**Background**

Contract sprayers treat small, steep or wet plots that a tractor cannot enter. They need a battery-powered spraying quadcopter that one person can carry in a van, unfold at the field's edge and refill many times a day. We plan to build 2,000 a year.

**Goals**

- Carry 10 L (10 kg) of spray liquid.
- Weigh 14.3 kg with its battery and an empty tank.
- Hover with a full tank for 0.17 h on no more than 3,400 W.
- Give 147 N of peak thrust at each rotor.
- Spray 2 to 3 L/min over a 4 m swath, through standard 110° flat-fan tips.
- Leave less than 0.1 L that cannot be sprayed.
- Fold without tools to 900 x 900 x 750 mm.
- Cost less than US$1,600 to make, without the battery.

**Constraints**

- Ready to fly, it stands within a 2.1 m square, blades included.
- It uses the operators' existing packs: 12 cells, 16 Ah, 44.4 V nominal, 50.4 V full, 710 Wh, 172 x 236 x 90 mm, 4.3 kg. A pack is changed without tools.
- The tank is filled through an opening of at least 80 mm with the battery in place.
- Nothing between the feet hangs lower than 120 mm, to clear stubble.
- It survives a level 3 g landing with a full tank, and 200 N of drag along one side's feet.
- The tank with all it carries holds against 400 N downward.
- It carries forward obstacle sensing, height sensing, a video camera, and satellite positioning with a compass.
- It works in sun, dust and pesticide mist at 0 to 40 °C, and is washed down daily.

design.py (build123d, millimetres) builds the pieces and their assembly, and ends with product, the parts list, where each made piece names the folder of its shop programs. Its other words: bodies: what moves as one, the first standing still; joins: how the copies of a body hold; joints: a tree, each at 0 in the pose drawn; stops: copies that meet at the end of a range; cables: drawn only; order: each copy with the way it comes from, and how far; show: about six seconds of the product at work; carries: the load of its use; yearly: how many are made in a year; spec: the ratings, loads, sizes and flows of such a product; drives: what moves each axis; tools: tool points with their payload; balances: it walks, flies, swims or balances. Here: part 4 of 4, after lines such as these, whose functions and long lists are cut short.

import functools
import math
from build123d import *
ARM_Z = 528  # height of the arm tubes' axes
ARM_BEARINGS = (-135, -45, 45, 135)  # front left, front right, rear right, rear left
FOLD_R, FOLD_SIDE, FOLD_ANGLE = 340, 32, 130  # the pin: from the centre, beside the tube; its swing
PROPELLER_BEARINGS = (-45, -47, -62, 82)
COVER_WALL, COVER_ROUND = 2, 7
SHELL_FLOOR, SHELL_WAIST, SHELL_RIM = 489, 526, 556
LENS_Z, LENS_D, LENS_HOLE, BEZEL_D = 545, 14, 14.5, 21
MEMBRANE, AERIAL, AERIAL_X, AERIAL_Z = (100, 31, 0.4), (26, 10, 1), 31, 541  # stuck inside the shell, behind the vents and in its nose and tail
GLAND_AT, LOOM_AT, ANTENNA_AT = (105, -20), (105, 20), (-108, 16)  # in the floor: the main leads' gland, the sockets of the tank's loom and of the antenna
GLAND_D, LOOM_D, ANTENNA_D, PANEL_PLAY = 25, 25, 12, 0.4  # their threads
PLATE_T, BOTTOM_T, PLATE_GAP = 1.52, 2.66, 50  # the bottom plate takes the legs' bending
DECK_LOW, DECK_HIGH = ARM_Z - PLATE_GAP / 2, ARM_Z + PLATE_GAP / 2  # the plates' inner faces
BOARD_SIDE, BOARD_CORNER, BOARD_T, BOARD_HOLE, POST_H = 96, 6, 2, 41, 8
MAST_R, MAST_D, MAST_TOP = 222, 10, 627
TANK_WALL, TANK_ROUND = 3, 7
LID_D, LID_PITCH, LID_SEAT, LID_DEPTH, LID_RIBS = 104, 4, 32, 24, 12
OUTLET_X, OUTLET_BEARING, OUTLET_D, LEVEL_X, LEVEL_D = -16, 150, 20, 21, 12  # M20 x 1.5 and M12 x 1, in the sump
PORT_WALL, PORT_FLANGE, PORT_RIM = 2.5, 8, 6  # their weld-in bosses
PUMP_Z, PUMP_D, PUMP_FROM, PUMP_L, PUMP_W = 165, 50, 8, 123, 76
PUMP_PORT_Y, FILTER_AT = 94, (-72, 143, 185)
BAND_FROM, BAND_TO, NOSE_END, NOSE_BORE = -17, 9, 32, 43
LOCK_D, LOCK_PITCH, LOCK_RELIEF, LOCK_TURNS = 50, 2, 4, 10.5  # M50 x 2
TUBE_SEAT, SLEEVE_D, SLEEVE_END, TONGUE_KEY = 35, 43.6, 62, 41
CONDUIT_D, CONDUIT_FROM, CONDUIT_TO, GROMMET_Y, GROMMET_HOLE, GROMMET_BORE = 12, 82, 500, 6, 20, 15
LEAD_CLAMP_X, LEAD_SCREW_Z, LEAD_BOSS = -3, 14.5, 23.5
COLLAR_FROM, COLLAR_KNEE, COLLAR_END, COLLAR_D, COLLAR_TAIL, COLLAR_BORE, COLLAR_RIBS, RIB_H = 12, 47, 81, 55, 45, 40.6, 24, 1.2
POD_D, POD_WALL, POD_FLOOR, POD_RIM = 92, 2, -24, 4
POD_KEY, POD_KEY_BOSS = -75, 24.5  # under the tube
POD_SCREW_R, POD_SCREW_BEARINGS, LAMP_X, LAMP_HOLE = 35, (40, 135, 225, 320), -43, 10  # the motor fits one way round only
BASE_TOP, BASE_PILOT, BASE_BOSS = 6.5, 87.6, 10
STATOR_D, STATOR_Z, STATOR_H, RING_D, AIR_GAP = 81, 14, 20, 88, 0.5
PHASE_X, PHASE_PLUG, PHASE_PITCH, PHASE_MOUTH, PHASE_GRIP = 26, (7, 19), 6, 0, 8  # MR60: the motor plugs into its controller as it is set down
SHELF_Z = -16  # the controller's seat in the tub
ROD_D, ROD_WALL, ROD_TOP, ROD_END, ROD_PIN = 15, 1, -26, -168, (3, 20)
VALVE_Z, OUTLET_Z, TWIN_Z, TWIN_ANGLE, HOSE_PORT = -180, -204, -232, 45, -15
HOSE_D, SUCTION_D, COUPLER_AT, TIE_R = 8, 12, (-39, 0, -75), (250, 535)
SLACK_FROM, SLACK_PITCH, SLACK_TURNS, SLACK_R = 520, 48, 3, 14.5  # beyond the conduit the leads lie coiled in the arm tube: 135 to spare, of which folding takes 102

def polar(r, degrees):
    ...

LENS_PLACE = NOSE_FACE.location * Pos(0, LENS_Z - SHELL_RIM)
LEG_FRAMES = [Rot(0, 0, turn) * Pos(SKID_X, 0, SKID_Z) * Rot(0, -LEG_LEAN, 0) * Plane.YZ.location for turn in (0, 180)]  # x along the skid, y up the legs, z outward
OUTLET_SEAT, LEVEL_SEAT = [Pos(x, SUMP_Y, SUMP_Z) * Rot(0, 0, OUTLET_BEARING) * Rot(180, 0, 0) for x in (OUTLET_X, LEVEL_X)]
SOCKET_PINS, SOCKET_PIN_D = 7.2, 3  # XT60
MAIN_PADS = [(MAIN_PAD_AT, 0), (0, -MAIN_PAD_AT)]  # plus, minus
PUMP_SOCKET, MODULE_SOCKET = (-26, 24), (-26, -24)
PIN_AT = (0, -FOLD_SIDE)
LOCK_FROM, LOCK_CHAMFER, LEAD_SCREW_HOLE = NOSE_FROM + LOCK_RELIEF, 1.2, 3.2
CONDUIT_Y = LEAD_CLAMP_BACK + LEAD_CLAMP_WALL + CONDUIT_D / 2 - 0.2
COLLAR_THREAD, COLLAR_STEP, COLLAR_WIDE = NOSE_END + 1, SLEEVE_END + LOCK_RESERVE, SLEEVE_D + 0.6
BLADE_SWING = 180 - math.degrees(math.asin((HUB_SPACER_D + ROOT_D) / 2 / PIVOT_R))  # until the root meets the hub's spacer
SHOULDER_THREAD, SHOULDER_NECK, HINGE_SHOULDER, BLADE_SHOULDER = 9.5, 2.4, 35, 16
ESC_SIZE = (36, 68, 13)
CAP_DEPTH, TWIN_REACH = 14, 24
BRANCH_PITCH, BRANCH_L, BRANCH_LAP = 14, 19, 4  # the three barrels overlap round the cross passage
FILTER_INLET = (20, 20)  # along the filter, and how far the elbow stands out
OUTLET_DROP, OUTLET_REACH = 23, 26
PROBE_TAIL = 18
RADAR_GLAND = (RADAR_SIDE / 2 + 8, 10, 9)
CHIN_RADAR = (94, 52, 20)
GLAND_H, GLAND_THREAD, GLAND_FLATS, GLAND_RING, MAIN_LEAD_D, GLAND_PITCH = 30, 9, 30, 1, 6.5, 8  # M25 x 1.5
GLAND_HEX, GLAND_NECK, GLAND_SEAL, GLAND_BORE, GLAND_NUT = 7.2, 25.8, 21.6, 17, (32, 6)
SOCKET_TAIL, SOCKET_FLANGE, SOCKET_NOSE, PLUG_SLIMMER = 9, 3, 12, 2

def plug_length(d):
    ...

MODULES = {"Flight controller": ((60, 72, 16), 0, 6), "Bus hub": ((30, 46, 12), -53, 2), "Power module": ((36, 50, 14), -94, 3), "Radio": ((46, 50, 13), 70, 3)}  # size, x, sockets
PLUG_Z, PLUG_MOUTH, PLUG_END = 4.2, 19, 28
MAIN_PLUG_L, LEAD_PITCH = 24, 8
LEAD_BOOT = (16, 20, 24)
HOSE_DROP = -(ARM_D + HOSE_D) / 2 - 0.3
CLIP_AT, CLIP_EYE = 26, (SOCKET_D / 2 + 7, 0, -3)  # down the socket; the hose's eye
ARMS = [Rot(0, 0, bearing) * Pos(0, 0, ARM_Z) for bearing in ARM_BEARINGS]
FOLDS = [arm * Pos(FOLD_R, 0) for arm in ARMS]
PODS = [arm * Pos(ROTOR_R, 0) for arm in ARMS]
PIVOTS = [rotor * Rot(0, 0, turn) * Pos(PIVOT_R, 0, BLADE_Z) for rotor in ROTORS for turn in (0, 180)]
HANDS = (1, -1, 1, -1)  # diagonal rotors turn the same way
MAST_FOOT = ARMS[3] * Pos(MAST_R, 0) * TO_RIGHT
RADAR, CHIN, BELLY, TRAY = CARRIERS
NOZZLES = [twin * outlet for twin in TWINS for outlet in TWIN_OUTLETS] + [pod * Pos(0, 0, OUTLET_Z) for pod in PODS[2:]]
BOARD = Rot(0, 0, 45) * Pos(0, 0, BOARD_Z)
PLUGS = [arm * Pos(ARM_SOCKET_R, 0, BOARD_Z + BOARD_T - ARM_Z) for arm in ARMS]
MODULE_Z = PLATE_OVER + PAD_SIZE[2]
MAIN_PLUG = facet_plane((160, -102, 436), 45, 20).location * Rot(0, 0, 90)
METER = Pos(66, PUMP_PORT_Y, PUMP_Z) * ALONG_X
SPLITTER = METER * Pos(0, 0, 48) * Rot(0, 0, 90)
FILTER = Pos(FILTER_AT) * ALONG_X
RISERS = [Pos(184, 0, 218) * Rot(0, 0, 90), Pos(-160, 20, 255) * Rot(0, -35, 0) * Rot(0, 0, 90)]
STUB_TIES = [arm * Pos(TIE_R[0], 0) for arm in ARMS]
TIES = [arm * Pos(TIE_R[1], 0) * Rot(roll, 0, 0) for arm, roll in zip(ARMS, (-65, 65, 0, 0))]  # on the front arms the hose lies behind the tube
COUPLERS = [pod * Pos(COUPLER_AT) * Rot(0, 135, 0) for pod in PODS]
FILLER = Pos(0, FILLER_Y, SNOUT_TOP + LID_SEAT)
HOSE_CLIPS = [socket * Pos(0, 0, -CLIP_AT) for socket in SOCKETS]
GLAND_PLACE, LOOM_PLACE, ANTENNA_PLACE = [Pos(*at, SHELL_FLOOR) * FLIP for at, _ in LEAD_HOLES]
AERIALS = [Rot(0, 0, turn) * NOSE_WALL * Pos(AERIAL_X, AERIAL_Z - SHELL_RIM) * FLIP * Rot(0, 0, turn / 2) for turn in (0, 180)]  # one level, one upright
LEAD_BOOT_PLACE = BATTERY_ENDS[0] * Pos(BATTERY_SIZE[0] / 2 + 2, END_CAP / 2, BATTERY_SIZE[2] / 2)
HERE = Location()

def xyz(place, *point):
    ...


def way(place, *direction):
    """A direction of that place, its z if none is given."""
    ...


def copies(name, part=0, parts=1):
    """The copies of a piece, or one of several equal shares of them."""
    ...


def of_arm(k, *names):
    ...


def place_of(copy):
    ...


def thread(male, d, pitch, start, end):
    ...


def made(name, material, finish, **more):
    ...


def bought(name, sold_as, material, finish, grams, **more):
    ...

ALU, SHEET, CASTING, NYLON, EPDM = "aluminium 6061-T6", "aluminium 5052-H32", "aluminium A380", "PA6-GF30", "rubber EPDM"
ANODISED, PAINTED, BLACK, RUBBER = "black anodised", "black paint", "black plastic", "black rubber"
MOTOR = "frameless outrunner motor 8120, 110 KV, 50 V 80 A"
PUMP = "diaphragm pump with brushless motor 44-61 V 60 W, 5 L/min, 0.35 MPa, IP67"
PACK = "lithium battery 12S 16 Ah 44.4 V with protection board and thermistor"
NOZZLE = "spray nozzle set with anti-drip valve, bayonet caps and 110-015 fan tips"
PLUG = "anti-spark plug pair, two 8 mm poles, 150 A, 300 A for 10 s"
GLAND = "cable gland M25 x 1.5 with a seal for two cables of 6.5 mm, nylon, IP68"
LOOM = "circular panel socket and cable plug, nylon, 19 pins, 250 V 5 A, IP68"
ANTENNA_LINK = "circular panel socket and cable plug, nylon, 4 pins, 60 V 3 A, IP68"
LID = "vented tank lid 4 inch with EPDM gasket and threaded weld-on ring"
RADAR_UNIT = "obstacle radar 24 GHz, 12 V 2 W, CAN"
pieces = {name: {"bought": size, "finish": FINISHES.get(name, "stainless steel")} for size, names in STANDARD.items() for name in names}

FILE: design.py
for entry in (
    made("Canopy", "ASA", "#d8262c plastic"), made("Lower shell", "ASA", BLACK), made("Canopy seal", "foam", "black foam"), made("Leg boot", "foam", "black foam"), made("Arm grommet", EPDM, RUBBER),
    made("Bottom plate", ALU, ANODISED), made("Top plate", ALU, ANODISED), made("Root saddle", CASTING, "aluminium"), made("Root cap", CASTING, "aluminium"), made("Damping pad", "foam", "black foam"),
    made("Distribution board", "FR4", "green"),
    *[made(name, ALU, ANODISED) for name in ("Stub", "Mast stub", "Arm tube", "Leg", "Skid", "Brace", "Hanger", "Drop rod", "Mast", "Hub spacer", "Hub plate", "Pump plate", "Chin plate")],
    *[made(name, NYLON, BLACK) for name in ("Skid tee", "Brace tee", "Hanger tee", "Mast tee", "Rod holder", "Lead clamp")],
    *[made(name, NYLON, BLACK) for name in ("Blade CCW", "Blade CW")],
    *[made(name, CASTING, PAINTED) for name in ("Leg socket", "Tongue", "Pod tub", "Clamp cap", "Motor base", "Motor bell")],
    made("Fork", CASTING, PAINTED, threads=[thread(True, LOCK_D, LOCK_PITCH, [NOSE_END, 0, 0], [LOCK_FROM, 0, 0])]),
    made("Collar", CASTING, PAINTED, threads=[thread(False, LOCK_D, LOCK_PITCH, [COLLAR_FROM, 0, 0], [COLLAR_THREAD, 0, 0])]),
    made("Motor shaft", "stainless steel 303", "stainless steel"), made("Outer spacer", ALU, "aluminium"), made("Inner spacer", ALU, "aluminium"), made("Skid cap", EPDM, RUBBER),
    bought("Filler ring", LID, "HDPE", "#eceee8 plastic", 48, threads=[thread(True, LID_D, LID_PITCH, [0, 0, LID_SEAT], [0, 0, 4])]),
    bought("Filler cap", LID, "PP", BLACK, 52, threads=[thread(False, LID_D, LID_PITCH, [0, 0, -LID_DEPTH], [0, 0, 0])]),
    made("Tank", "HDPE", "#eceee8 plastic"), made("Battery tray", SHEET, ANODISED),
    bought("Spacer", "aluminium round spacer M4 x 50, threaded, outside 8", "aluminium", "aluminium", 5, threads=[thread(False, 4, 0.7, [0, 0, 0], [0, 0, PLATE_GAP])]),
    bought("Board post", "aluminium round spacer M3 x 8, threaded, outside 6", "aluminium", "aluminium", 0.48, threads=[thread(False, 3, 0.5, [0, 0, 0], [0, 0, POST_H])]),
    bought("Cover screw", "sealing screw M4 x 12, socket head with an O-ring under it", "stainless steel 304", "stainless steel", 2.2, threads=[thread(True, 4, 0.7, [0, 0, 0], [0, 0, -12])]),
    *[bought(name, f"shoulder screw 6 x {length}, M5, ISO 7379, 12.9", "alloy steel 12.9", "zinc flake steel", grams, threads=[thread(True, 5, 0.8, [0, 0, -SHOULDER_NECK], [0, 0, -SHOULDER_THREAD])])
      for name, length, grams in (("Hinge bolt", HINGE_SHOULDER, 11.5), ("Blade bolt", BLADE_SHOULDER, 7.3))],
    bought("Tongue key screw", "set screw with dog point ISO 4028 M4 x 5", "stainless steel 304", "stainless steel", 0.33, threads=[thread(True, 4, 0.7, [0, 0, 0], [0, 0, -3])]),
    bought("Rod pin", "slotted spring pin ISO 8752 3 x 20, heavy duty, stainless", "stainless spring steel 301", "stainless steel", 0.7),
    bought("Disc spring", "disc spring DIN 2093 A, 12.5 x 6.2 x 0.7, 660 N", "stainless spring steel 301", "stainless steel", 0.51, flexible=True),
    bought("Hinge bush", "flanged sintered bush 6 x 10 x 10, flange 14 x 2", "sintered bronze", "bronze", 4.31), bought("Blade bush", "sintered bronze bush 6 x 10 x 8", "sintered bronze", "bronze", 2.66),
    bought("Hinge washer", "fibre friction washer 6.2 x 15 x 1", "phenolic laminate", BLACK, 0.2), bought("Blade washer", "ptfe washer 6.2 x 26 x 1", "PTFE", BLACK, 1),
    bought("Collar O-ring", "ORING 40x2", "rubber NBR", RUBBER, 0.5), bought("Shim", "shim ring 12 x 18 x 0.5, steel, DIN 988", "steel", "steel", 0.55),  # the shim is picked to leave 0.05 to 0.1 of end play
    bought("Shaft circlip", "shaft circlip DIN 471 12 x 1, groove 11.5 x 1.1", "stainless spring steel 301", "stainless steel", 0.5, flexible=True),
    bought("Bore circlip", "bore circlip DIN 472 24 x 1.2, groove 25.2 x 1.3", "stainless spring steel 301", "stainless steel", 1.4, flexible=True),
    bought("Stator", MOTOR, "copper on silicon steel", "copper", 310), bought("Magnet ring", MOTOR, "steel and neodymium", "steel", 115),
    bought("Motor controller", "potted FOC motor controller 12S 80 A, PWM input, MR60 motor socket", "FR4 and aluminium", "dark green plastic", 60),
    bought("Phase plug", "three-pole motor plug MR60, 60 A", "PA6", "yellow plastic", 4),
    bought("Green lamp", "LED navigation lamp 5 V 1 W, green", "PC", "#30d070 plastic", 7), bought("Red lamp", "LED navigation lamp 5 V 1 W, red", "PC", "#f07060 plastic", 7),
    bought("Nozzle body", NOZZLE, "PA6", BLACK, 26), bought("Twin adapter", NOZZLE, "PA6", BLACK, 16), bought("Nozzle cap", NOZZLE, "acetal", "#d8262c plastic", 7), bought("Nozzle tip", NOZZLE, "acetal", "#e0b060 plastic", 1.5),
    bought("Coupler", "push-in straight coupler, 8 mm tube, 10 bar", "acetal", BLACK, 5), bought("Branch", "push-in Y, 8 mm tube, 10 bar", "acetal", BLACK, 9),
    bought("Flow meter", "in-line flow meter 0.2-6 L/min, 5 V pulses", "PA6", BLACK, 22), bought("Line filter", "in-line filter 80 mesh, 12 mm hose", "PP", "white plastic", 20),
    *[bought(name, f"weld-in tank boss M{d} x {pitch}", "HDPE", "#eceee8 plastic", grams, threads=[thread(False, d, pitch, [0, 0, PORT_RIM], [0, 0, -TANK_WALL])])
      for name, d, pitch, grams in (("Outlet boss", OUTLET_D, 1.5, 2.5), ("Probe boss", LEVEL_D, 1, 1.7))],
    bought("Tank outlet", "screw-in tank outlet M20 x 1.5 with strainer, EPDM seal and swivel elbow, 12 mm hose", "PP", BLACK, 12, threads=[thread(True, OUTLET_D, 1.5, [0, 0, PORT_RIM], [0, 0, -TANK_WALL])]),
    bought("Level sensor", "screw-in liquid level probe M12 x 1 with EPDM seal, 5 V", "PP", BLACK, 8, threads=[thread(True, LEVEL_D, 1, [0, 0, PORT_RIM], [0, 0, -TANK_WALL])]),
    bought("Hose clip", "cable tie with an eye for an 8 mm hose, nylon", "PA6", BLACK, 1.6, flexible=True),
    *[bought(name, "cable tie 4.8 x 200, nylon, 220 N", "PA6", BLACK, 1.3, flexible=True) for name in ("Hose tie", "Stub tie")],
    bought("Gland body", GLAND, "PA6", BLACK, 9.9, threads=[thread(True, GLAND_D, 1.5, [0, 0, GLAND_RING], [0, 0, -GLAND_THREAD])]),
    bought("Gland seal", GLAND, "rubber", RUBBER, 3.2), bought("Gland dome", GLAND, "PA6", BLACK, 6.2),
    bought("Gland nut", GLAND, "PA6", BLACK, 2.8, threads=[thread(False, GLAND_D, 1.5, [0, 0, -COVER_WALL], [0, 0, -COVER_WALL - GLAND_NUT[1]])]),
    *[entry for name, sold_as, d, grams in (("Loom", LOOM, LOOM_D, (11, 2, 17)), ("Antenna", ANTENNA_LINK, ANTENNA_D, (2.5, 0.4, 3.5))) for entry in (
        bought(f"{name} socket", sold_as, "PA6", BLACK, grams[0], threads=[thread(True, d, 1, [0, 0, 0], [0, 0, -SOCKET_TAIL]), thread(True, d - PLUG_SLIMMER, 1, [0, 0, SOCKET_FLANGE], [0, 0, SOCKET_NOSE])]),
        bought(f"{name} nut", sold_as, "PA6", BLACK, grams[1], threads=[thread(False, d, 1, [0, 0, 0], [0, 0, 3])]),
        bought(f"{name} plug", sold_as, "PA6", BLACK, grams[2], threads=[thread(False, d - PLUG_SLIMMER, 1, [0, 0, SOCKET_FLANGE + 1], [0, 0, SOCKET_NOSE])]))],
    bought("Lead grommet", "rubber grommet for a 20 mm hole, 20 x 15, 3 mm panel", "rubber", RUBBER, 2.17, flexible=True),
    bought("Vent membrane", "self-adhesive vent membrane 100 x 31, water-repellent woven polyester", "PET", BLACK, 0.8),
    bought("Radio aerial", "self-adhesive dipole aerial 2.4 GHz with coaxial lead", "FR4", BLACK, 1),
    bought("Pump body", PUMP, "PA6 and aluminium", BLACK, 300), bought("Pump rotor", PUMP, "steel", "steel", 88),
    bought("Obstacle radar", RADAR_UNIT, "PC", BLACK, 72), bought("Radome", RADAR_UNIT, "PC", "#8e8c90 plastic", 6),
    bought("Height radar", "terrain radar 24 GHz, 12 V 2 W, CAN", "PC", BLACK, 85),
    bought("Camera", "video camera 12 V 1.5 W, M14 barrel", "aluminium", "dark grey anodised", 14, threads=[thread(True, LENS_D, 1, [0, 0, 0], [0, 0, -30])]),
    bought("Camera nut", "panel nut M14 x 1", "PA6", BLACK, 0.5, threads=[thread(False, LENS_D, 1, [0, 0, 0], [0, 0, 3])]),
    bought("Flight controller", "agricultural flight controller 5 V 5 W, with 5 V ports for antenna, flow meter and level probe", "aluminium", "dark grey anodised", 70),
    bought("Bus hub", "CAN bus hub, 4 ports, 12 V", "ABS", BLACK, 18),
    bought("Power module", "power module 12-60 V to 12 V 3 A and 5 V 3 A", "aluminium", "black anodised", 35), bought("Radio", "control and video radio 12 V 4 W, two aerial sockets", "aluminium", "black anodised", 40),
    bought("Antenna", "satellite antenna with compass 5 V 0.5 W, CAN", "ABS", "white plastic", 40),
    bought("Arm socket", "XT60 board socket, right-angled, 60 A", "PA6", "yellow plastic", 5), bought("Arm plug", "XT60 cable plug, 60 A", "PA6", "yellow plastic", 4),
    bought("Battery case", PACK, "lithium cells in aluminium", "#3aa6ac paint", 4020), bought("Battery end", PACK, "PC-ABS", "#c9c9cf plastic", 130), bought("Battery handle", PACK, "TPU", "#6e6e70 plastic", 20),
    bought("Battery lead boot", PACK, "TPU", BLACK, 5),
    bought("Battery plug", PLUG, "PA6", BLACK, 14), bought("Plug band", PLUG, "PA6", "orange plastic", 2), bought("Main socket", PLUG, "PA6", BLACK, 14),
    bought("Strap", "hook-and-loop strap 25 x 650", "fabric", "black fabric", 14, flexible=True),
):
    pieces.update(entry)

SIDES = ("front left", "front right", "rear right", "rear left")
LAMPS, STUBS = copies("Green lamp") + copies("Red lamp"), copies("Stub") + copies("Mast stub")
BLADES = [copies("Blade CCW" if hand > 0 else "Blade CW", k // 2, 2) for k, hand in enumerate(HANDS)]
SPRAYERS = [[f"Nozzle body-{k + 1}"] + [f"Twin adapter-{k + 1}"] * (k < 2) + [f"Nozzle {part}-{n}" for n in numbers for part in ("cap", "tip")] for k, numbers in enumerate(((1, 2), (3, 4), (5,), (6,)))]
UPWARD, DOWNWARD = [0, 0, 1], [0, 0, -1]

# Blades laid back along their arm, as for folding
STOWED = {}
for side, hand, blades, bearing in zip(SIDES, HANDS, PROPELLER_BEARINGS, ARM_BEARINGS):
    STOWED.update({f"rotor {side}": hand * (90 - blades + bearing) % 360, f"blade {side} a": 90, f"blade {side} b": -90})
UNLOCKED = 360 * LOCK_TURNS

bodies = {"frame": [], "pump rotor": ["Pump rotor-1"], "filler cap": ["Filler cap-1"]}
joints = [{"name": "pump", "type": "hinge", "on": "frame", "moves": "pump rotor", "at": [0, PUMP_FROM + 30, PUMP_Z], "axis": [0, 1, 0]},
          {"name": "filler cap", "type": "screw", "on": "frame", "moves": "filler cap", "at": xyz(FILLER), "axis": UPWARD, "pitch": LID_PITCH, "range": [0, 360 * LID_DEPTH / LID_PITCH], "comes_out": True}]
drives = [{"joint": "pump", "by": ["Pump body-1", "Pump rotor-1"], "rated": 0.15, "peak": 0.3, "speed": 21000}]
stops = []
joins = ([[nut, plate, "press"] for k, plate in enumerate(("Chin plate-1", "Pump plate-1")) for nut in copies("Plate nut", k, 2)]
         + [[copy, "Lower shell-1", "snap"] for copy in copies("Arm grommet")]
         + [[copy, "Tank-1", "press"] for copy in copies("Insert")]
         + [[f"{name}-1", "Tank-1", "weld"] for name in ("Filler ring", "Outlet boss", "Probe boss")]
         + [[copy, "Lower shell-1", "glue"] for copy in copies("Radio aerial") + copies("Vent membrane")]
         + [[pad, "Top plate-1" if k < 5 else "Battery tray-1", "glue"] for k, pad in enumerate(copies("Damping pad"))]
         + [[f"{name}-1", f"Damping pad-{k}", "glue"] for k, name in enumerate(["Flight controller", *MODULES], 1)]
         + [[cap, f"Skid-{k // 2 + 1}", "press"] for k, cap in enumerate(copies("Skid cap"))]
         + [[half, tube_copy, "clamp"] for k, half in enumerate(copies("Skid tee")) for tube_copy in (f"Leg-{k // 2 + 1}", f"Skid-{k // 4 + 1}")]
         + [[half, tube_copy, "clamp"] for name in ("Brace", "Hanger") for k, half in enumerate(copies(f"{name} tee")) for tube_copy in (f"Leg-{k // 2 + 1}", f"{name}-{k // 4 + 1}")]
         + [[half, tube_copy, "clamp"] for half in copies("Mast tee") for tube_copy in ("Mast stub-1", "Mast-1")]
         + [["Antenna-1", "Mast-1", "glue"], ["Canopy seal-1", "Canopy-1", "glue"]]
         + [["Battery end-1", "Battery case-1", "glue"], ["Battery end-2", "Battery case-1", "glue"], ["Battery handle-1", "Battery end-1", "glue"],
            ["Battery lead boot-1", "Battery handle-1", "glue"]]
         + [["Strap-1", "Battery case-1", "tie"], ["Strap-1", "Battery tray-1", "tie"]])  # the strap closes by hook and loop
for k, side in enumerate(SIDES):
    n, outward = k + 1, way(ARMS[k], 1, 0, 0)
    arm, collar, rotor = f"arm {side}", f"collar {side}", f"rotor {side}"
    bodies[arm] = [LAMPS[k], *SPRAYERS[k], *of_arm(
        k, "Tongue", "Lead grommet", "Arm tube", "Tongue key screw", "Hose tie", "Coupler", "Pod tub", "Clamp cap", "Clamp screw", "Pod key screw", "Motor controller", "Motor base", "Motor screw",
        "Phase plug", "Stator", "Bearing outer ring", "Outer spacer", "Bore circlip", "Rod holder", "Holder screw", "Drop rod", "Rod pin")]
    bodies[collar] = of_arm(k, "Collar", "Collar O-ring")
    bodies[rotor] = of_arm(k, "Motor bell", "Magnet ring", "Motor shaft", "Bell set screw", "Shim", "Shaft circlip", "Bearing inner ring", "Inner spacer", "Hub plate", "Hub spacer", "Hub screw",
                           "Blade washer", "Blade bolt", "Blade nut washer", "Blade nut")
    joints += [
        {"name": f"fold {side}", "type": "hinge", "on": "frame", "moves": arm, "at": xyz(FOLDS[k], *PIN_AT), "axis": DOWNWARD, "range": [0, FOLD_ANGLE], "after": {f"lock {side}": UNLOCKED, **STOWED},
         "holds_by": [f"Hinge washer-{n}", f"Tongue-{n}"]},
        # the collar leaves the fork's thread after 10 turns and stays on the arm, where its O-ring parks it
        {"name": f"lock {side}", "type": "screw", "on": arm, "moves": collar, "at": xyz(FOLDS[k], NOSE_END, 0), "axis": outward, "pitch": LOCK_PITCH, "range": [0, UNLOCKED], "comes_out": True,
         "holds_by": [f"Collar O-ring-{n}", f"Arm tube-{n}"]},
        {"name": rotor, "type": "hinge", "on": arm, "moves": rotor, "at": xyz(PODS[k], 0, 0, STATOR_Z + STATOR_H / 2), "axis": [0, 0, HANDS[k]]}]
    stops += [{"joint": f"fold {side}", "at": at, "between": [f"Tongue-{n}", f"Fork-{n}"]} for at in (0, FOLD_ANGLE)]
    stops.append({"joint": f"lock {side}", "at": 0, "between": [f"Collar-{n}", f"Tongue-{n}"]})
    drives.append({"joint": rotor, "by": [f"Stator-{n}", f"Magnet ring-{n}"], "rated": 2.8, "peak": 5.5, "speed": 26400})
    for j, letter in enumerate("ab"):
        name, swing = f"blade {side} {letter}", round(BLADE_SWING, 1)
        bodies[name] = [BLADES[k][j], of_arm(k, "Blade bush")[j]]
        joins.append([*bodies[name], "glue"])
        joints.append({"name": name, "type": "hinge", "on": rotor, "moves": name, "at": xyz(PIVOTS[2 * k + j]), "axis": UPWARD, "range": [-swing, swing],
                       "holds_by": [of_arm(k, "Blade washer")[2 * j], BLADES[k][j]]})
        stops += [{"joint": name, "at": at, "between": [BLADES[k][j], f"Hub spacer-{n}"]} for at in (-swing, swing)]
    joins += [[saddle, STUBS[k], "clamp"] for saddle in of_arm(k, "Root saddle", "Root cap")] + [[f"{a}-{n}", f"{b}-{n}", how] for a, b, how in (
        ("Leg socket", "Leg", "clamp"), ("Tongue", "Arm tube", "glue"), ("Lead grommet", "Tongue", "snap"), ("Hinge washer", "Fork", "glue"), ("Leg boot", "Leg socket", "glue"), ("Hose clip", "Leg socket", "tie"),
        ("Clamp cap", "Arm tube", "clamp"), ("Pod tub", "Arm tube", "clamp"),
        ("Motor controller", "Pod tub", "glue"), ("Phase plug", "Motor base", "glue"),
        ("Stator", "Motor base", "glue"), ("Magnet ring", "Motor bell", "glue"), ("Motor shaft", "Motor bell", "glue"),
        ("Nozzle body", "Drop rod", "glue"), ("Rod pin", "Drop rod", "press"), ("Hose tie", "Arm tube", "tie"),
        ("Arm plug", "Arm socket", "press"), ("Phase plug", "Motor controller", "press"))]  # the plugs' sprung contacts hold them
    joins += [[f"Fork-{n}", STUBS[k], "glue"], [f"Stub tie-{n}", STUBS[k], "tie"], [LAMPS[k], f"Pod tub-{n}", "glue"], [f"Arm socket-{n}", "Distribution board-1", "solder"]]


def put(names, direction, travel=70, **more):
    return {"put": [names] if isinstance(names, str) else names, "from": direction, "travel": travel, **more}


def fit(names, travel=70, sign=1):
    """Steps for copies that each come along their own z; those that come the same way share a step."""
    steps = {}
    for copy in names:
        steps.setdefault(tuple(way(place_of(copy), 0, 0, sign)), []).append(copy)
    return [put(group, list(direction), travel) for direction, group in steps.items()]


def group(name, direction, travel, first, *steps):
    """Built aside on its first piece, then brought in."""
    return [{"group": name, "steps": [{"put": [first] if isinstance(first, str) else first}, *steps]}, put(f"@{name}", direction, travel)]


def arm_steps(k):
    def c(name):
        return of_arm(k, name)
    side, out, inward = SIDES[k], way(ARMS[k], 1, 0, 0), way(ARMS[k], -1, 0, 0)
    bearings = list(zip(c("Bearing outer ring"), c("Bearing inner ring")))
    motor = group(f"motor {side}", UPWARD, 60, c("Motor base"), put(c("Phase plug"), UPWARD), put(list(bearings[0]), UPWARD), put(c("Outer spacer"), UPWARD), put(c("Inner spacer"), UPWARD),
                  put(list(bearings[1]), UPWARD), put(c("Bore circlip"), UPWARD), put(c("Stator"), UPWARD),
                  *group(f"bell {side}", UPWARD, 60, c("Motor bell"), put(c("Motor shaft"), UPWARD), *fit(c("Bell set screw")), put(c("Magnet ring"), DOWNWARD)),
                  put(c("Shim"), DOWNWARD), put(c("Shaft circlip"), DOWNWARD))
    return group(f"arm {side}", out, 120, c("Tongue"), put(c("Lead grommet"), inward), put(c("Arm tube"), out), *fit(c("Tongue key screw")),
                 *group(f"fork {side}", inward, 70, c("Fork"), put(c("Hinge washer"), way(ARMS[k], 0, -1, 0), 30), put(c("Lead clamp"), out), *fit(c("Lead clamp screw"))),
                 *fit(c("Hinge bush")), *[put(disc, UPWARD) for disc in c("Disc spring")], *fit(c("Hinge bolt")), *fit(c("Hinge nut washer")), *fit(c("Hinge nut")),
                 *group(f"collar {side}", out, 360, c("Collar"), put(c("Collar O-ring"), inward)),
                 put(STUBS[k], inward), *fit(c("Fork screw")),
                 put(c("Pod tub"), DOWNWARD), *fit(c("Pod key screw")), put(c("Motor controller"), UPWARD), put(LAMPS[k], DOWNWARD), put(c("Clamp cap"), UPWARD), *fit(c("Clamp screw")),
                 *motor, *fit(c("Motor screw")))


def gear_steps(k):
    def c(name):
        return copies(name, k, 2)
    frame, tees = LEG_FRAMES[k], c("Skid tee") + c("Brace tee") + c("Hanger tee")
    screws = [screw for row in range(3) for screw in copies("Tee screw")[8 * row + 4 * k:8 * row + 4 * k + 4]]
    up = way(frame, 0, 1, 0)
    sockets = [step for socket, boot in zip(c("Leg socket"), c("Leg boot")) for step in group(f"booted {socket}", up, 80, socket, put(boot, way(frame, 0, -1, 0)))]
    return group(f"gear {k + 1}", DOWNWARD, 80, c("Skid"), put(tees[1], way(frame, 0, 0, -1)), put(tees[3], way(frame, 0, 0, -1)), put(c("Leg"), way(frame)),
                 put(tees[5::2], way(frame, 0, 0, -1)), put(c("Brace") + c("Hanger"), way(frame)), put(tees[::2], way(frame)), *fit(screws), *fit(c("Skid cap"), sign=-1), *sockets)


def sprayer_steps(k):
    def c(name):
        return of_arm(k, name)
    return [put(c("Rod holder"), DOWNWARD), *fit(c("Holder screw")), put(c("Drop rod"), DOWNWARD), *fit(c("Rod pin")), put(SPRAYERS[k], DOWNWARD)]


def propeller_steps(k):
    plates, washers = of_arm(k, "Hub plate"), of_arm(k, "Blade washer")
    return group(f"propeller {SIDES[k]}", UPWARD, 40, plates[1], *fit(of_arm(k, "Blade bolt")), put(washers[1::2] + of_arm(k, "Hub spacer"), DOWNWARD),
                 *[step for name, bush in zip(BLADES[k], of_arm(k, "Blade bush")) for step in group(f"bushed {name}", DOWNWARD, 70, name, put(bush, UPWARD))],
                 put(washers[::2], DOWNWARD), put(plates[0], DOWNWARD), *fit(of_arm(k, "Blade nut washer")), *fit(of_arm(k, "Blade nut"))) + fit(of_arm(k, "Hub screw"))


frame_screws, cover_screws, tank_screws, pads = copies("Frame screw"), copies("Cover screw"), copies("Tank screw"), copies("Damping pad")
order = [
    {"put": ["Bottom plate-1"]}, put(copies("Board post") + copies("Spacer") + copies("Root saddle"), UPWARD), *fit(copies("Post screw") + copies("Saddle screw", 0, 2) + frame_screws[:4]),
    *group("board", UPWARD, 70, "Distribution board-1", put(copies("Arm socket"), UPWARD)), *fit(copies("Board screw")),
    *group("shell", DOWNWARD, 90, "Lower shell-1", *fit(copies("Arm grommet"), 20), *fit(["Gland body-1", "Gland seal-1", "Gland dome-1"]), *fit(["Loom socket-1", "Antenna socket-1"]),
           put(["Gland nut-1", "Loom nut-1", "Antenna nut-1"], UPWARD), *fit(["Vent membrane-1", *copies("Radio aerial")], 30), *fit(["Camera-1"]), *fit(["Camera nut-1"], 40)), *fit(cover_screws[:4]),
    *gear_steps(0), *gear_steps(1), *fit(frame_screws[8:]), *fit(copies("Socket screw"), 30), *fit(copies("Socket nut"), 20),
    *[step for k in range(4) for step in arm_steps(k)],
    put(copies("Root cap"), UPWARD), *fit(copies("Stub key screw") + copies("Root screw")),
    *[put(plug, way(ARMS[k], 1, 0, 0), 12) for k, plug in enumerate(copies("Arm plug"))],
    put("Main socket-1", [0, -1, 0]),  # its leads go up through the gland and are soldered to the board, which is then varnished over
    put("Top plate-1", UPWARD), *fit(copies("Saddle screw", 1, 2) + frame_screws[4:8]), put(pads[:5], UPWARD), put([f"{name}-1" for name in MODULES], UPWARD),
    *fit(["Mast tee-1"]), put("Mast-1", way(MAST_FOOT, 0, 0, -1)), *fit(["Mast tee-2"]), *fit(copies("Tee screw")[-2:]), put("Antenna-1", UPWARD),
    *group("tank", DOWNWARD, 400, "Tank-1", *fit(copies("Insert"), 20), *fit(["Outlet boss-1", "Probe boss-1"]), *fit(["Tank outlet-1", "Level sensor-1"]), put(["Filler ring-1", "Filler cap-1"], UPWARD),
           put(["Obstacle radar-1", "Radome-1"], way(RADAR)), *fit(tank_screws[:4]),
           *group("chin plate", way(CHIN), 30, "Chin plate-1", *fit(copies("Plate nut")[:4])), *fit(tank_screws[4:8]), *fit(["Height radar-1"]), *fit(copies("Unit screw")[:4]),
           *group("pump plate", DOWNWARD, 30, "Pump plate-1", *fit(copies("Plate nut")[4:])), *fit(tank_screws[8:12]), put(["Pump body-1", "Pump rotor-1"], DOWNWARD), *fit(copies("Unit screw")[4:]),
           put("Battery tray-1", UPWARD), *fit(tank_screws[12:]), put(pads[5:], UPWARD)),
    *fit(copies("Hanger screw")), *fit(["Loom plug-1", "Antenna plug-1"], 20),
    *[step for k in range(4) for step in sprayer_steps(k)],
    put(["Line filter-1", "Flow meter-1", "Branch-1"], DOWNWARD), put("Branch-2", [0, 1, 0], 300), put("Branch-3", DOWNWARD), put(copies("Coupler"), DOWNWARD, 20),
    {"put": copies("Hose tie") + copies("Stub tie") + copies("Hose clip"), "in_place": "tied"},
    *group("canopy", UPWARD, 70, "Canopy-1", put("Canopy seal-1", DOWNWARD)), *fit(cover_screws[4:]),
    *[step for k in range(4) for step in propeller_steps(k)],
    {"put": ["Battery case-1", "Battery end-1", "Battery end-2", "Battery handle-1", "Battery lead boot-1"], "path": [[0, 0, 12], [0, -300, 0]]}, {"put": ["Strap-1"], "in_place": "wound"},
    put(["Battery plug-1", "Plug band-1"], way(MAIN_PLUG, 0, 0, -1), 20)]


def run(d, finish, *stations):
    """A cable or hose. A station is a point on the frame, or (body, point, direction); without a direction it heads from its last neighbour to its next."""
    stations = [s if isinstance(s[0], str) else ("frame", s, None) for s in stations]
    through = []
    for k, (body, point, heading) in enumerate(stations):
        before, here, after = [Vector(stations[min(max(i, 0), len(stations) - 1)][1]) for i in (k - 1, k, k + 1)]
        heading = heading or sum((leg.normalized() for leg in (here - before, after - here) if leg.length), Vector()).normalized()
        through.append([body, [round(v, 2) for v in point], [round(v, 3) for v in heading]])
    return {"d": d, "finish": finish, "through": through}


def on(place, point, heading=None, body="frame"):
    return body, xyz(place, *point), heading and way(place, *heading)


OUT, BACK, RISE, FALL = (1, 0, 0), (0, 1, 0), (0, 0, 1), (0, 0, -1)
IN, FORE = (-1, 0, 0), (0, -1, 0)
RED, HOSE = "red rubber", "#e8e8e0 plastic"
# Rails:
#   44.4 V (50.4 V full): battery with its protection board, anti-spark plug (the only isolator), two 8 AWG leads, varnished distribution board; 70 A hovering, 255 A for seconds.
#     Four XT60 sockets, 12 AWG pairs through the arms, 63 A for seconds: one 80 A controller each, with 5 V to its lamp, and an MR60 plug and three 12 AWG leads to its stator.
#     No fuse lies in a rotor's circuit, since one that blew would drop the aircraft: each controller limits its own current.
#     Fused 5 A, breaking 1500 A: the pump's own controller, 1.4 A, through the loom plug. Fused likewise: the power module, 0.6 A.
#   12 V, 3 A, from the power module by a lead each: the radio, which feeds the camera, and the bus hub, which feeds both radars.
#   5 V, 3 A, from the power module: the flight controller, whose own ports feed the antenna, the flow meter and the level probe.
# Signals: pulse width from the flight controller to the four motor controllers and the pump. The radars report through the bus hub, whose lead to the flight controller
#   carries data only; antenna, flow meter and probe have an input each. The radio has two aerials, outside the metal plates.
# All that goes to the tank passes one plug, 18 of its 19 pins: pump 2 and 2, flow meter 3, probe 3, radars 4 each.
# The motors have no brake or encoder. The handset disarms them over the radio.
cables = []
LINK_Z = MODULE_Z + 6.5


def port(name, x, end, leaving=True):
    """A module's socket: end -1 is its front, 1 its back."""
    size, at, _ = MODULES[name]
    return on(HERE, (at + x, end * size[1] / 2, MODULE_Z + size[2] / 2), (0, end if leaving else -end, 0))

for k, side in enumerate(SIDES):
    arm, place, pod = f"arm {side}", ARMS[k], PODS[k]
    sx, sy = [math.copysign(1, v) for v in polar(1, ARM_BEARINGS[k])]
    terminal = -ESC_SIZE[0] / 2

    def in_conduit(y=0, z=0):
        return [on(place, (CONDUIT_FROM, y, z - 6), OUT), on(place, (FOLD_R - 70, y + 8, z), OUT), on(place, (FOLD_R + LEAD_CLAMP_X, y + CONDUIT_Y, z), OUT),
                on(place, (FOLD_R + NOSE_END - 6, y + GROMMET_Y + 2.5, z), (1, -0.25, 0)), on(place, (FOLD_R + TUBE_SEAT, y + GROMMET_Y + 0.5, z), (1, -0.15, 0), arm),
                on(place, (FOLD_R + 100, y, z), OUT, arm), on(place, (CONDUIT_TO, y, z), OUT, arm)]

    def along_arm(y, z):
        coil = []
        for quarter in range(1, 4 * SLACK_TURNS):
            angle = math.degrees(math.atan2(z, y)) + 90 * quarter
            coil.append(on(place, (SLACK_FROM + quarter * SLACK_PITCH / 4, *polar(SLACK_R, angle)), (SLACK_PITCH, *polar(2 * math.pi * SLACK_R, angle + 90)), arm))
        return [*in_conduit(y, z), *coil, on(pod, (POD_KEY, 2.5 * y, 2.5 * z), OUT, arm)]
    cables.append(run(CONDUIT_D, BLACK, *in_conduit()))  # polyurethane, 12 x 10
    for pole, finish in ((1, RED), (-1, RUBBER)):
        cables.append(run(4.5, finish, on(PLUGS[k], (PLUG_END, pole * SOCKET_PINS / 2, PLUG_Z), OUT), *along_arm(pole * 2.3, -1.2), on(pod, (terminal, pole * 6, SHELF_Z + 8), OUT, arm)))
    cables.append(run(3, RUBBER, port("Flight controller", 22.5 * sx, sy), (26 * sx, 48 * sy, 559), (36 * sx, 50 * sy, 540), *along_arm(0, 2.3),
                      on(pod, (-50, 6 * sx * sy, 0), None, arm), on(pod, (terminal, 12 * sx * sy, SHELF_Z + 9), OUT, arm)))
    for y in (-PHASE_PITCH, 0, PHASE_PITCH):
        cables.append(run(4.5, RUBBER, *[on(pod, (PHASE_X, y, z), RISE, arm) for z in (BASE_TOP + 1.2, STATOR_Z)]))
    cables.append(run(1.6, RUBBER, on(pod, (LAMP_X, 0, POD_FLOOR + 5), RISE, arm), on(pod, (LAMP_X + 8, 0, SHELF_Z + 7), OUT, arm), on(pod, (terminal, 0, SHELF_Z + 7), OUT, arm)))
    riser, clip = RISERS[sx < 0], HOSE_CLIPS[(3, 0, 1, 2)[k]]
    cables.append(run(HOSE_D, HOSE, on(riser, (sy * BRANCH_PITCH / 2, 0, 2), RISE), on(riser, (sy * BRANCH_PITCH / 2, 0, BRANCH_L + 2), RISE), (196 * sx, 10 * sy + 8 * (sx < 0), 325), (162 * sx, 14 * sy, 425),
                      on(clip, CLIP_EYE, (0, sx * sy, 0)), (150 * sx, 118 * sy, 486), on(STUB_TIES[k], (0, 0, HOSE_DROP), OUT), on(place, (FOLD_R - 10, 0, -40), OUT), on(place, (425, 0, -36), None, arm),
                      on(TIES[k], (0, 0, HOSE_DROP), OUT, arm), on(place, (650, 0, -42), None, arm), on(COUPLERS[k], (0, 0, -20), RISE, arm), on(COUPLERS[k], (0, 0, 20), RISE, arm),
                      on(pod, (HOSE_PORT, 0, -120), FALL, arm), on(pod, (HOSE_PORT, 0, ROD_END), FALL, arm)))

# Liquid: sump, filter, pump, flow meter, then three branches
cables += [
    run(SUCTION_D, HOSE, on(OUTLET_SEAT, (10, 0, OUTLET_DROP), OUT), on(OUTLET_SEAT, (OUTLET_REACH, 0, OUTLET_DROP), OUT), on(HERE, (-58, 44, 177), BACK),
        *[on(FILTER, (0, -reach, FILTER_INLET[0]), BACK) for reach in (FILTER_INLET[1], 8)]),
    run(SUCTION_D, HOSE, on(FILTER, (0, 0, -10), FALL), on(FILTER, (0, 0, -24), FALL), on(HERE, (-132, 114, 176), FORE), on(HERE, (-96, PUMP_PORT_Y - 8, PUMP_Z), OUT),
        on(HERE, (-PUMP_W / 2 - 2, PUMP_PORT_Y, PUMP_Z), OUT), on(HERE, (-24, PUMP_PORT_Y, PUMP_Z), OUT)),
    run(HOSE_D, HOSE, on(HERE, (24, PUMP_PORT_Y, PUMP_Z), OUT), on(METER, (0, 0, -12), RISE)),
    run(HOSE_D, HOSE, on(METER, (0, 0, 12), RISE), on(SPLITTER, (0, 0, -2), RISE)),
    run(HOSE_D, HOSE, on(SPLITTER, (-BRANCH_PITCH / 2, 0, 2), RISE), on(SPLITTER, (-BRANCH_PITCH / 2, 0, BRANCH_L + 2), RISE), (165, 50, 160), on(RISERS[0], (0, 0, -BRANCH_L - 2), RISE), on(RISERS[0], (0, 0, -2), RISE)),
    run(HOSE_D, HOSE, on(SPLITTER, (BRANCH_PITCH / 2, 0, 2), RISE), on(SPLITTER, (BRANCH_PITCH / 2, 0, BRANCH_L + 2), RISE), on(HERE, (162, 134, PUMP_Z), BACK), on(HERE, (120, 176, 167), IN), on(HERE, (0, 192, 185), IN),
        (-100, 160, 215), (-118, 70, 208), on(RISERS[1], (0, 0, -BRANCH_L - 2), RISE), on(RISERS[1], (0, 0, -2), RISE))]

# Main leads; from the battery to its plug they lie in a braided sleeve
LEAD_OUT = (1, -0.1, 0.7)
cables.append(run(16, "black fabric", on(LEAD_BOOT_PLACE, (LEAD_BOOT[0], 0, 0), LEAD_OUT), on(MAIN_PLUG, (0, 0, -MAIN_PLUG_L), RISE)))
for pole, pad in zip((1, -1), MAIN_PADS):
    apart, y = pole * LEAD_PITCH / 2, GLAND_AT[1] + pole * GLAND_PITCH / 2
    cables += [run(MAIN_LEAD_D, RUBBER, on(LEAD_BOOT_PLACE, (LEAD_BOOT[0], 0, apart), LEAD_OUT), on(MAIN_PLUG, (apart, 0, -MAIN_PLUG_L), RISE)),
               run(MAIN_LEAD_D, RUBBER, on(MAIN_PLUG, (apart, 0, MAIN_PLUG_L), RISE), on(HERE, (182 + apart, -54, 446 + apart), (-0.5, 1, -0.3)), on(HERE, (132, y, 433), IN),
                   *[on(HERE, (GLAND_AT[0], y, z), RISE) for z in (SHELL_FLOOR - GLAND_H, DECK_LOW + 8)], on(HERE, (52, pole * 9 - 4, 546), IN), on(BOARD, (*pad, 10), FALL), on(BOARD, (*pad, BOARD_T), FALL))]


def loom_pins(k):
    """Where a lead ends behind the loom's socket, and where it leaves the plug."""
    at = polar(6, 60 * k)
    return on(LOOM_PLACE, (*at, -SOCKET_TAIL), RISE), on(LOOM_PLACE, (*at, plug_length(LOOM_D)), RISE)


def under_tank(y):
    """Down the tank's right side, beside the rear leg."""
    return (150, y - 6, 394), (191, y, 350), (184, y, 300), (120, y, 222)


FC = "Flight controller"
RADAR_PIN, HEIGHT_PIN, PUMP_PIN, PULSE_PIN, FLOW_PIN, PROBE_PIN = [loom_pins(k) for k in (2, 1, 3, 0, 4, 5)]
cables += [
    # on the top plate
    run(3.5, RED, on(BOARD, (*MODULE_SOCKET, 14), RISE), (0, -50, 545), (-25, -76, 563), (-80, -70, 566), port("Power module", -9, -1, False)),
    run(3.5, RUBBER, port("Power module", 9, -1), (-52, -60, LINK_Z + 10), port(FC, -13.5, -1, False)),
    run(3, RUBBER, port("Power module", 9, 1), (-72, 42, LINK_Z), port("Bus hub", -4.5, 1, False)),
    run(3, RUBBER, port("Power module", 0, 1), (-60, 70, LINK_Z + 10), (40, 72, LINK_Z + 12), port("Radio", 0, 1, False)),
    run(3, RUBBER, port(FC, -13.5, 1), (-32, 58, LINK_Z + 8), port("Bus hub", 4.5, 1, False)),
    run(3, RUBBER, port(FC, 13.5, 1), (38, 60, LINK_Z + 8), port("Radio", -9, 1, False)),
    run(3, RUBBER, on(LENS_PLACE, (0, 0, -30), FALL), (8, -100, 542), (26, -72, 558), (52, -52, 564), port("Radio", -9, -1, False)),
    *[run(1.2, RUBBER, port("Radio", 9, end), (60, 84 * end, 564), (-end * 26, 128 * end, 560), on(aerial, (0, 0, AERIAL[2]), FALL)) for end, aerial in zip((-1, 1), AERIALS)],
    # to the sockets in the floor
    run(3.5, RUBBER, port("Bus hub", 4.5, -1), (-30, -48, 556), (0, -56, 538), (60, -30, 537), (88, 2, 528), RADAR_PIN[0]),
    run(3.5, RUBBER, port("Bus hub", -4.5, -1), (-32, -56, 558), (0, -62, 534), (66, -34, 533), (96, 0, 526), HEIGHT_PIN[0]),
    run(4, RUBBER, on(BOARD, (*PUMP_SOCKET, 14), RISE), (-20, 22, 544), (40, 32, 545), (84, 22, 530), PUMP_PIN[0]),
    run(2.5, RUBBER, port(FC, 13.5, -1), (16, -52, 556), (36, -48, 542), (74, -24, 546), (104, 6, 532), PULSE_PIN[0]),
    run(2.5, RUBBER, port(FC, 4.5, 1), (10, 54, 556), (34, 54, 536), (70, 38, 534), (96, 28, 524), FLOW_PIN[0]),
    run(2.5, RUBBER, port(FC, 4.5, -1), (8, -56, 556), (32, -54, 538), (70, -18, 549), (102, 20, 536), PROBE_PIN[0]),
    run(3.5, RUBBER, port(FC, -4.5, 1), (-10, 54, 556), (-34, 52, 536), (-84, 26, 530), on(ANTENNA_PLACE, (0, 0, -SOCKET_TAIL), RISE)),
    # from their plugs
    run(3.5, RUBBER, on(ANTENNA_PLACE, (0, 0, plug_length(ANTENNA_D)), RISE), (-120, 20, 450), (-142, 36, 454), (-156, 71, 460), (-146, 112, 478), on(ARMS[3], (195, -16, -32)), on(ARMS[3], (MAST_R + 6, -32, 0), RISE),
        on(ARMS[3], (MAST_R + 24, 24, MAST_TOP - ARM_Z - 14), RISE), on(ARMS[3], (MAST_R + 22, 22, MAST_TOP - ARM_Z + 2), RISE)),
    run(3.5, RUBBER, RADAR_PIN[1], (110, -4, 412), (124, -62, 386), (134, -100, 376), (166, -118, 322), (150, -150, 292), (105, -176, 292), on(RADAR, RADAR_GLAND, IN)),
    run(3.5, RUBBER, HEIGHT_PIN[1], (115, -2, 410), (129, -58, 386), (139, -96, 376), (172, -110, 314), (140, -112, 255), (95, -98, 214), on(CHIN, (CHIN_RADAR[0] / 2, 0, 12), IN)),
    run(4, RUBBER, PUMP_PIN[1], *under_tank(46), (62, 32, 178), on(HERE, (PUMP_D / 2, 30, PUMP_Z), IN)),
    run(2.5, RUBBER, PULSE_PIN[1], *under_tank(42), (62, 26, 178), on(HERE, (PUMP_D / 2, 24, PUMP_Z), IN)),
    run(2.5, RUBBER, FLOW_PIN[1], *under_tank(50), (84, 74, 198), on(METER, (-9, 0, 0), OUT)),
    run(2.5, RUBBER, PROBE_PIN[1], *under_tank(39), (66, 4, 178), (38, -8, 164), on(LEVEL_SEAT, (0, 0, PROBE_TAIL), FALL))]

RUNNING = {f"rotor {side}": 1800 for side in SIDES}
product = {
    "name": "Crop-spraying quadcopter, 10 L",
    "yearly": 2000,
    "pieces": pieces,
    "bodies": bodies,
    "joins": joins,
    "joints": joints,
    "stops": stops,
    "drives": drives,
    "tools": [{"on": "Tank-1", "at": [0, 20, 285], "payload_kg": 10}],
    "balances": True,  # it flies
    "cables": cables,
    "order": order,
    "show": [{"move": {**RUNNING, "pump": 1800}, "seconds": 3, "steady": True},
             {"move": {**{name: angle + RUNNING.get(name, 0) for name, angle in STOWED.items()}, **{f"lock {side}": UNLOCKED for side in SIDES}}, "seconds": 1.3},
             {"move": {f"fold {side}": FOLD_ANGLE for side in SIDES}, "seconds": 1.7}],
    "carries": [{"on": ["Tank-1"], "newtons": 100}],
    "spec": {"grams": 14300, "volts": 44.4, "watts": 3400, "run_hours": 0.17,
             "loads": [{"on": "Hub plate-1", "newtons": 147, "way": UPWARD},  # a rotor's peak thrust
                       {"on": "Tank-1", "newtons": 400, "way": DOWNWARD}],  # liquid, battery, pump and radars at full thrust
             "flows": [
        {"of": "water", "bar": 0, "in": [0, 20, 285], "out": xyz(OUTLET_SEAT, OUTLET_REACH - 3, 0, OUTLET_DROP), "bore": 4},
        *[{"of": "water", "bar": 3.5, "in": xyz(PODS[k], HOSE_PORT, 0, ROD_END - 2), "out": xyz(NOZZLES[tip], 0, 0, 1 - CAP_DEPTH), "bore": 4} for k, tip in enumerate((0, 2, 4, 5))]]},
}
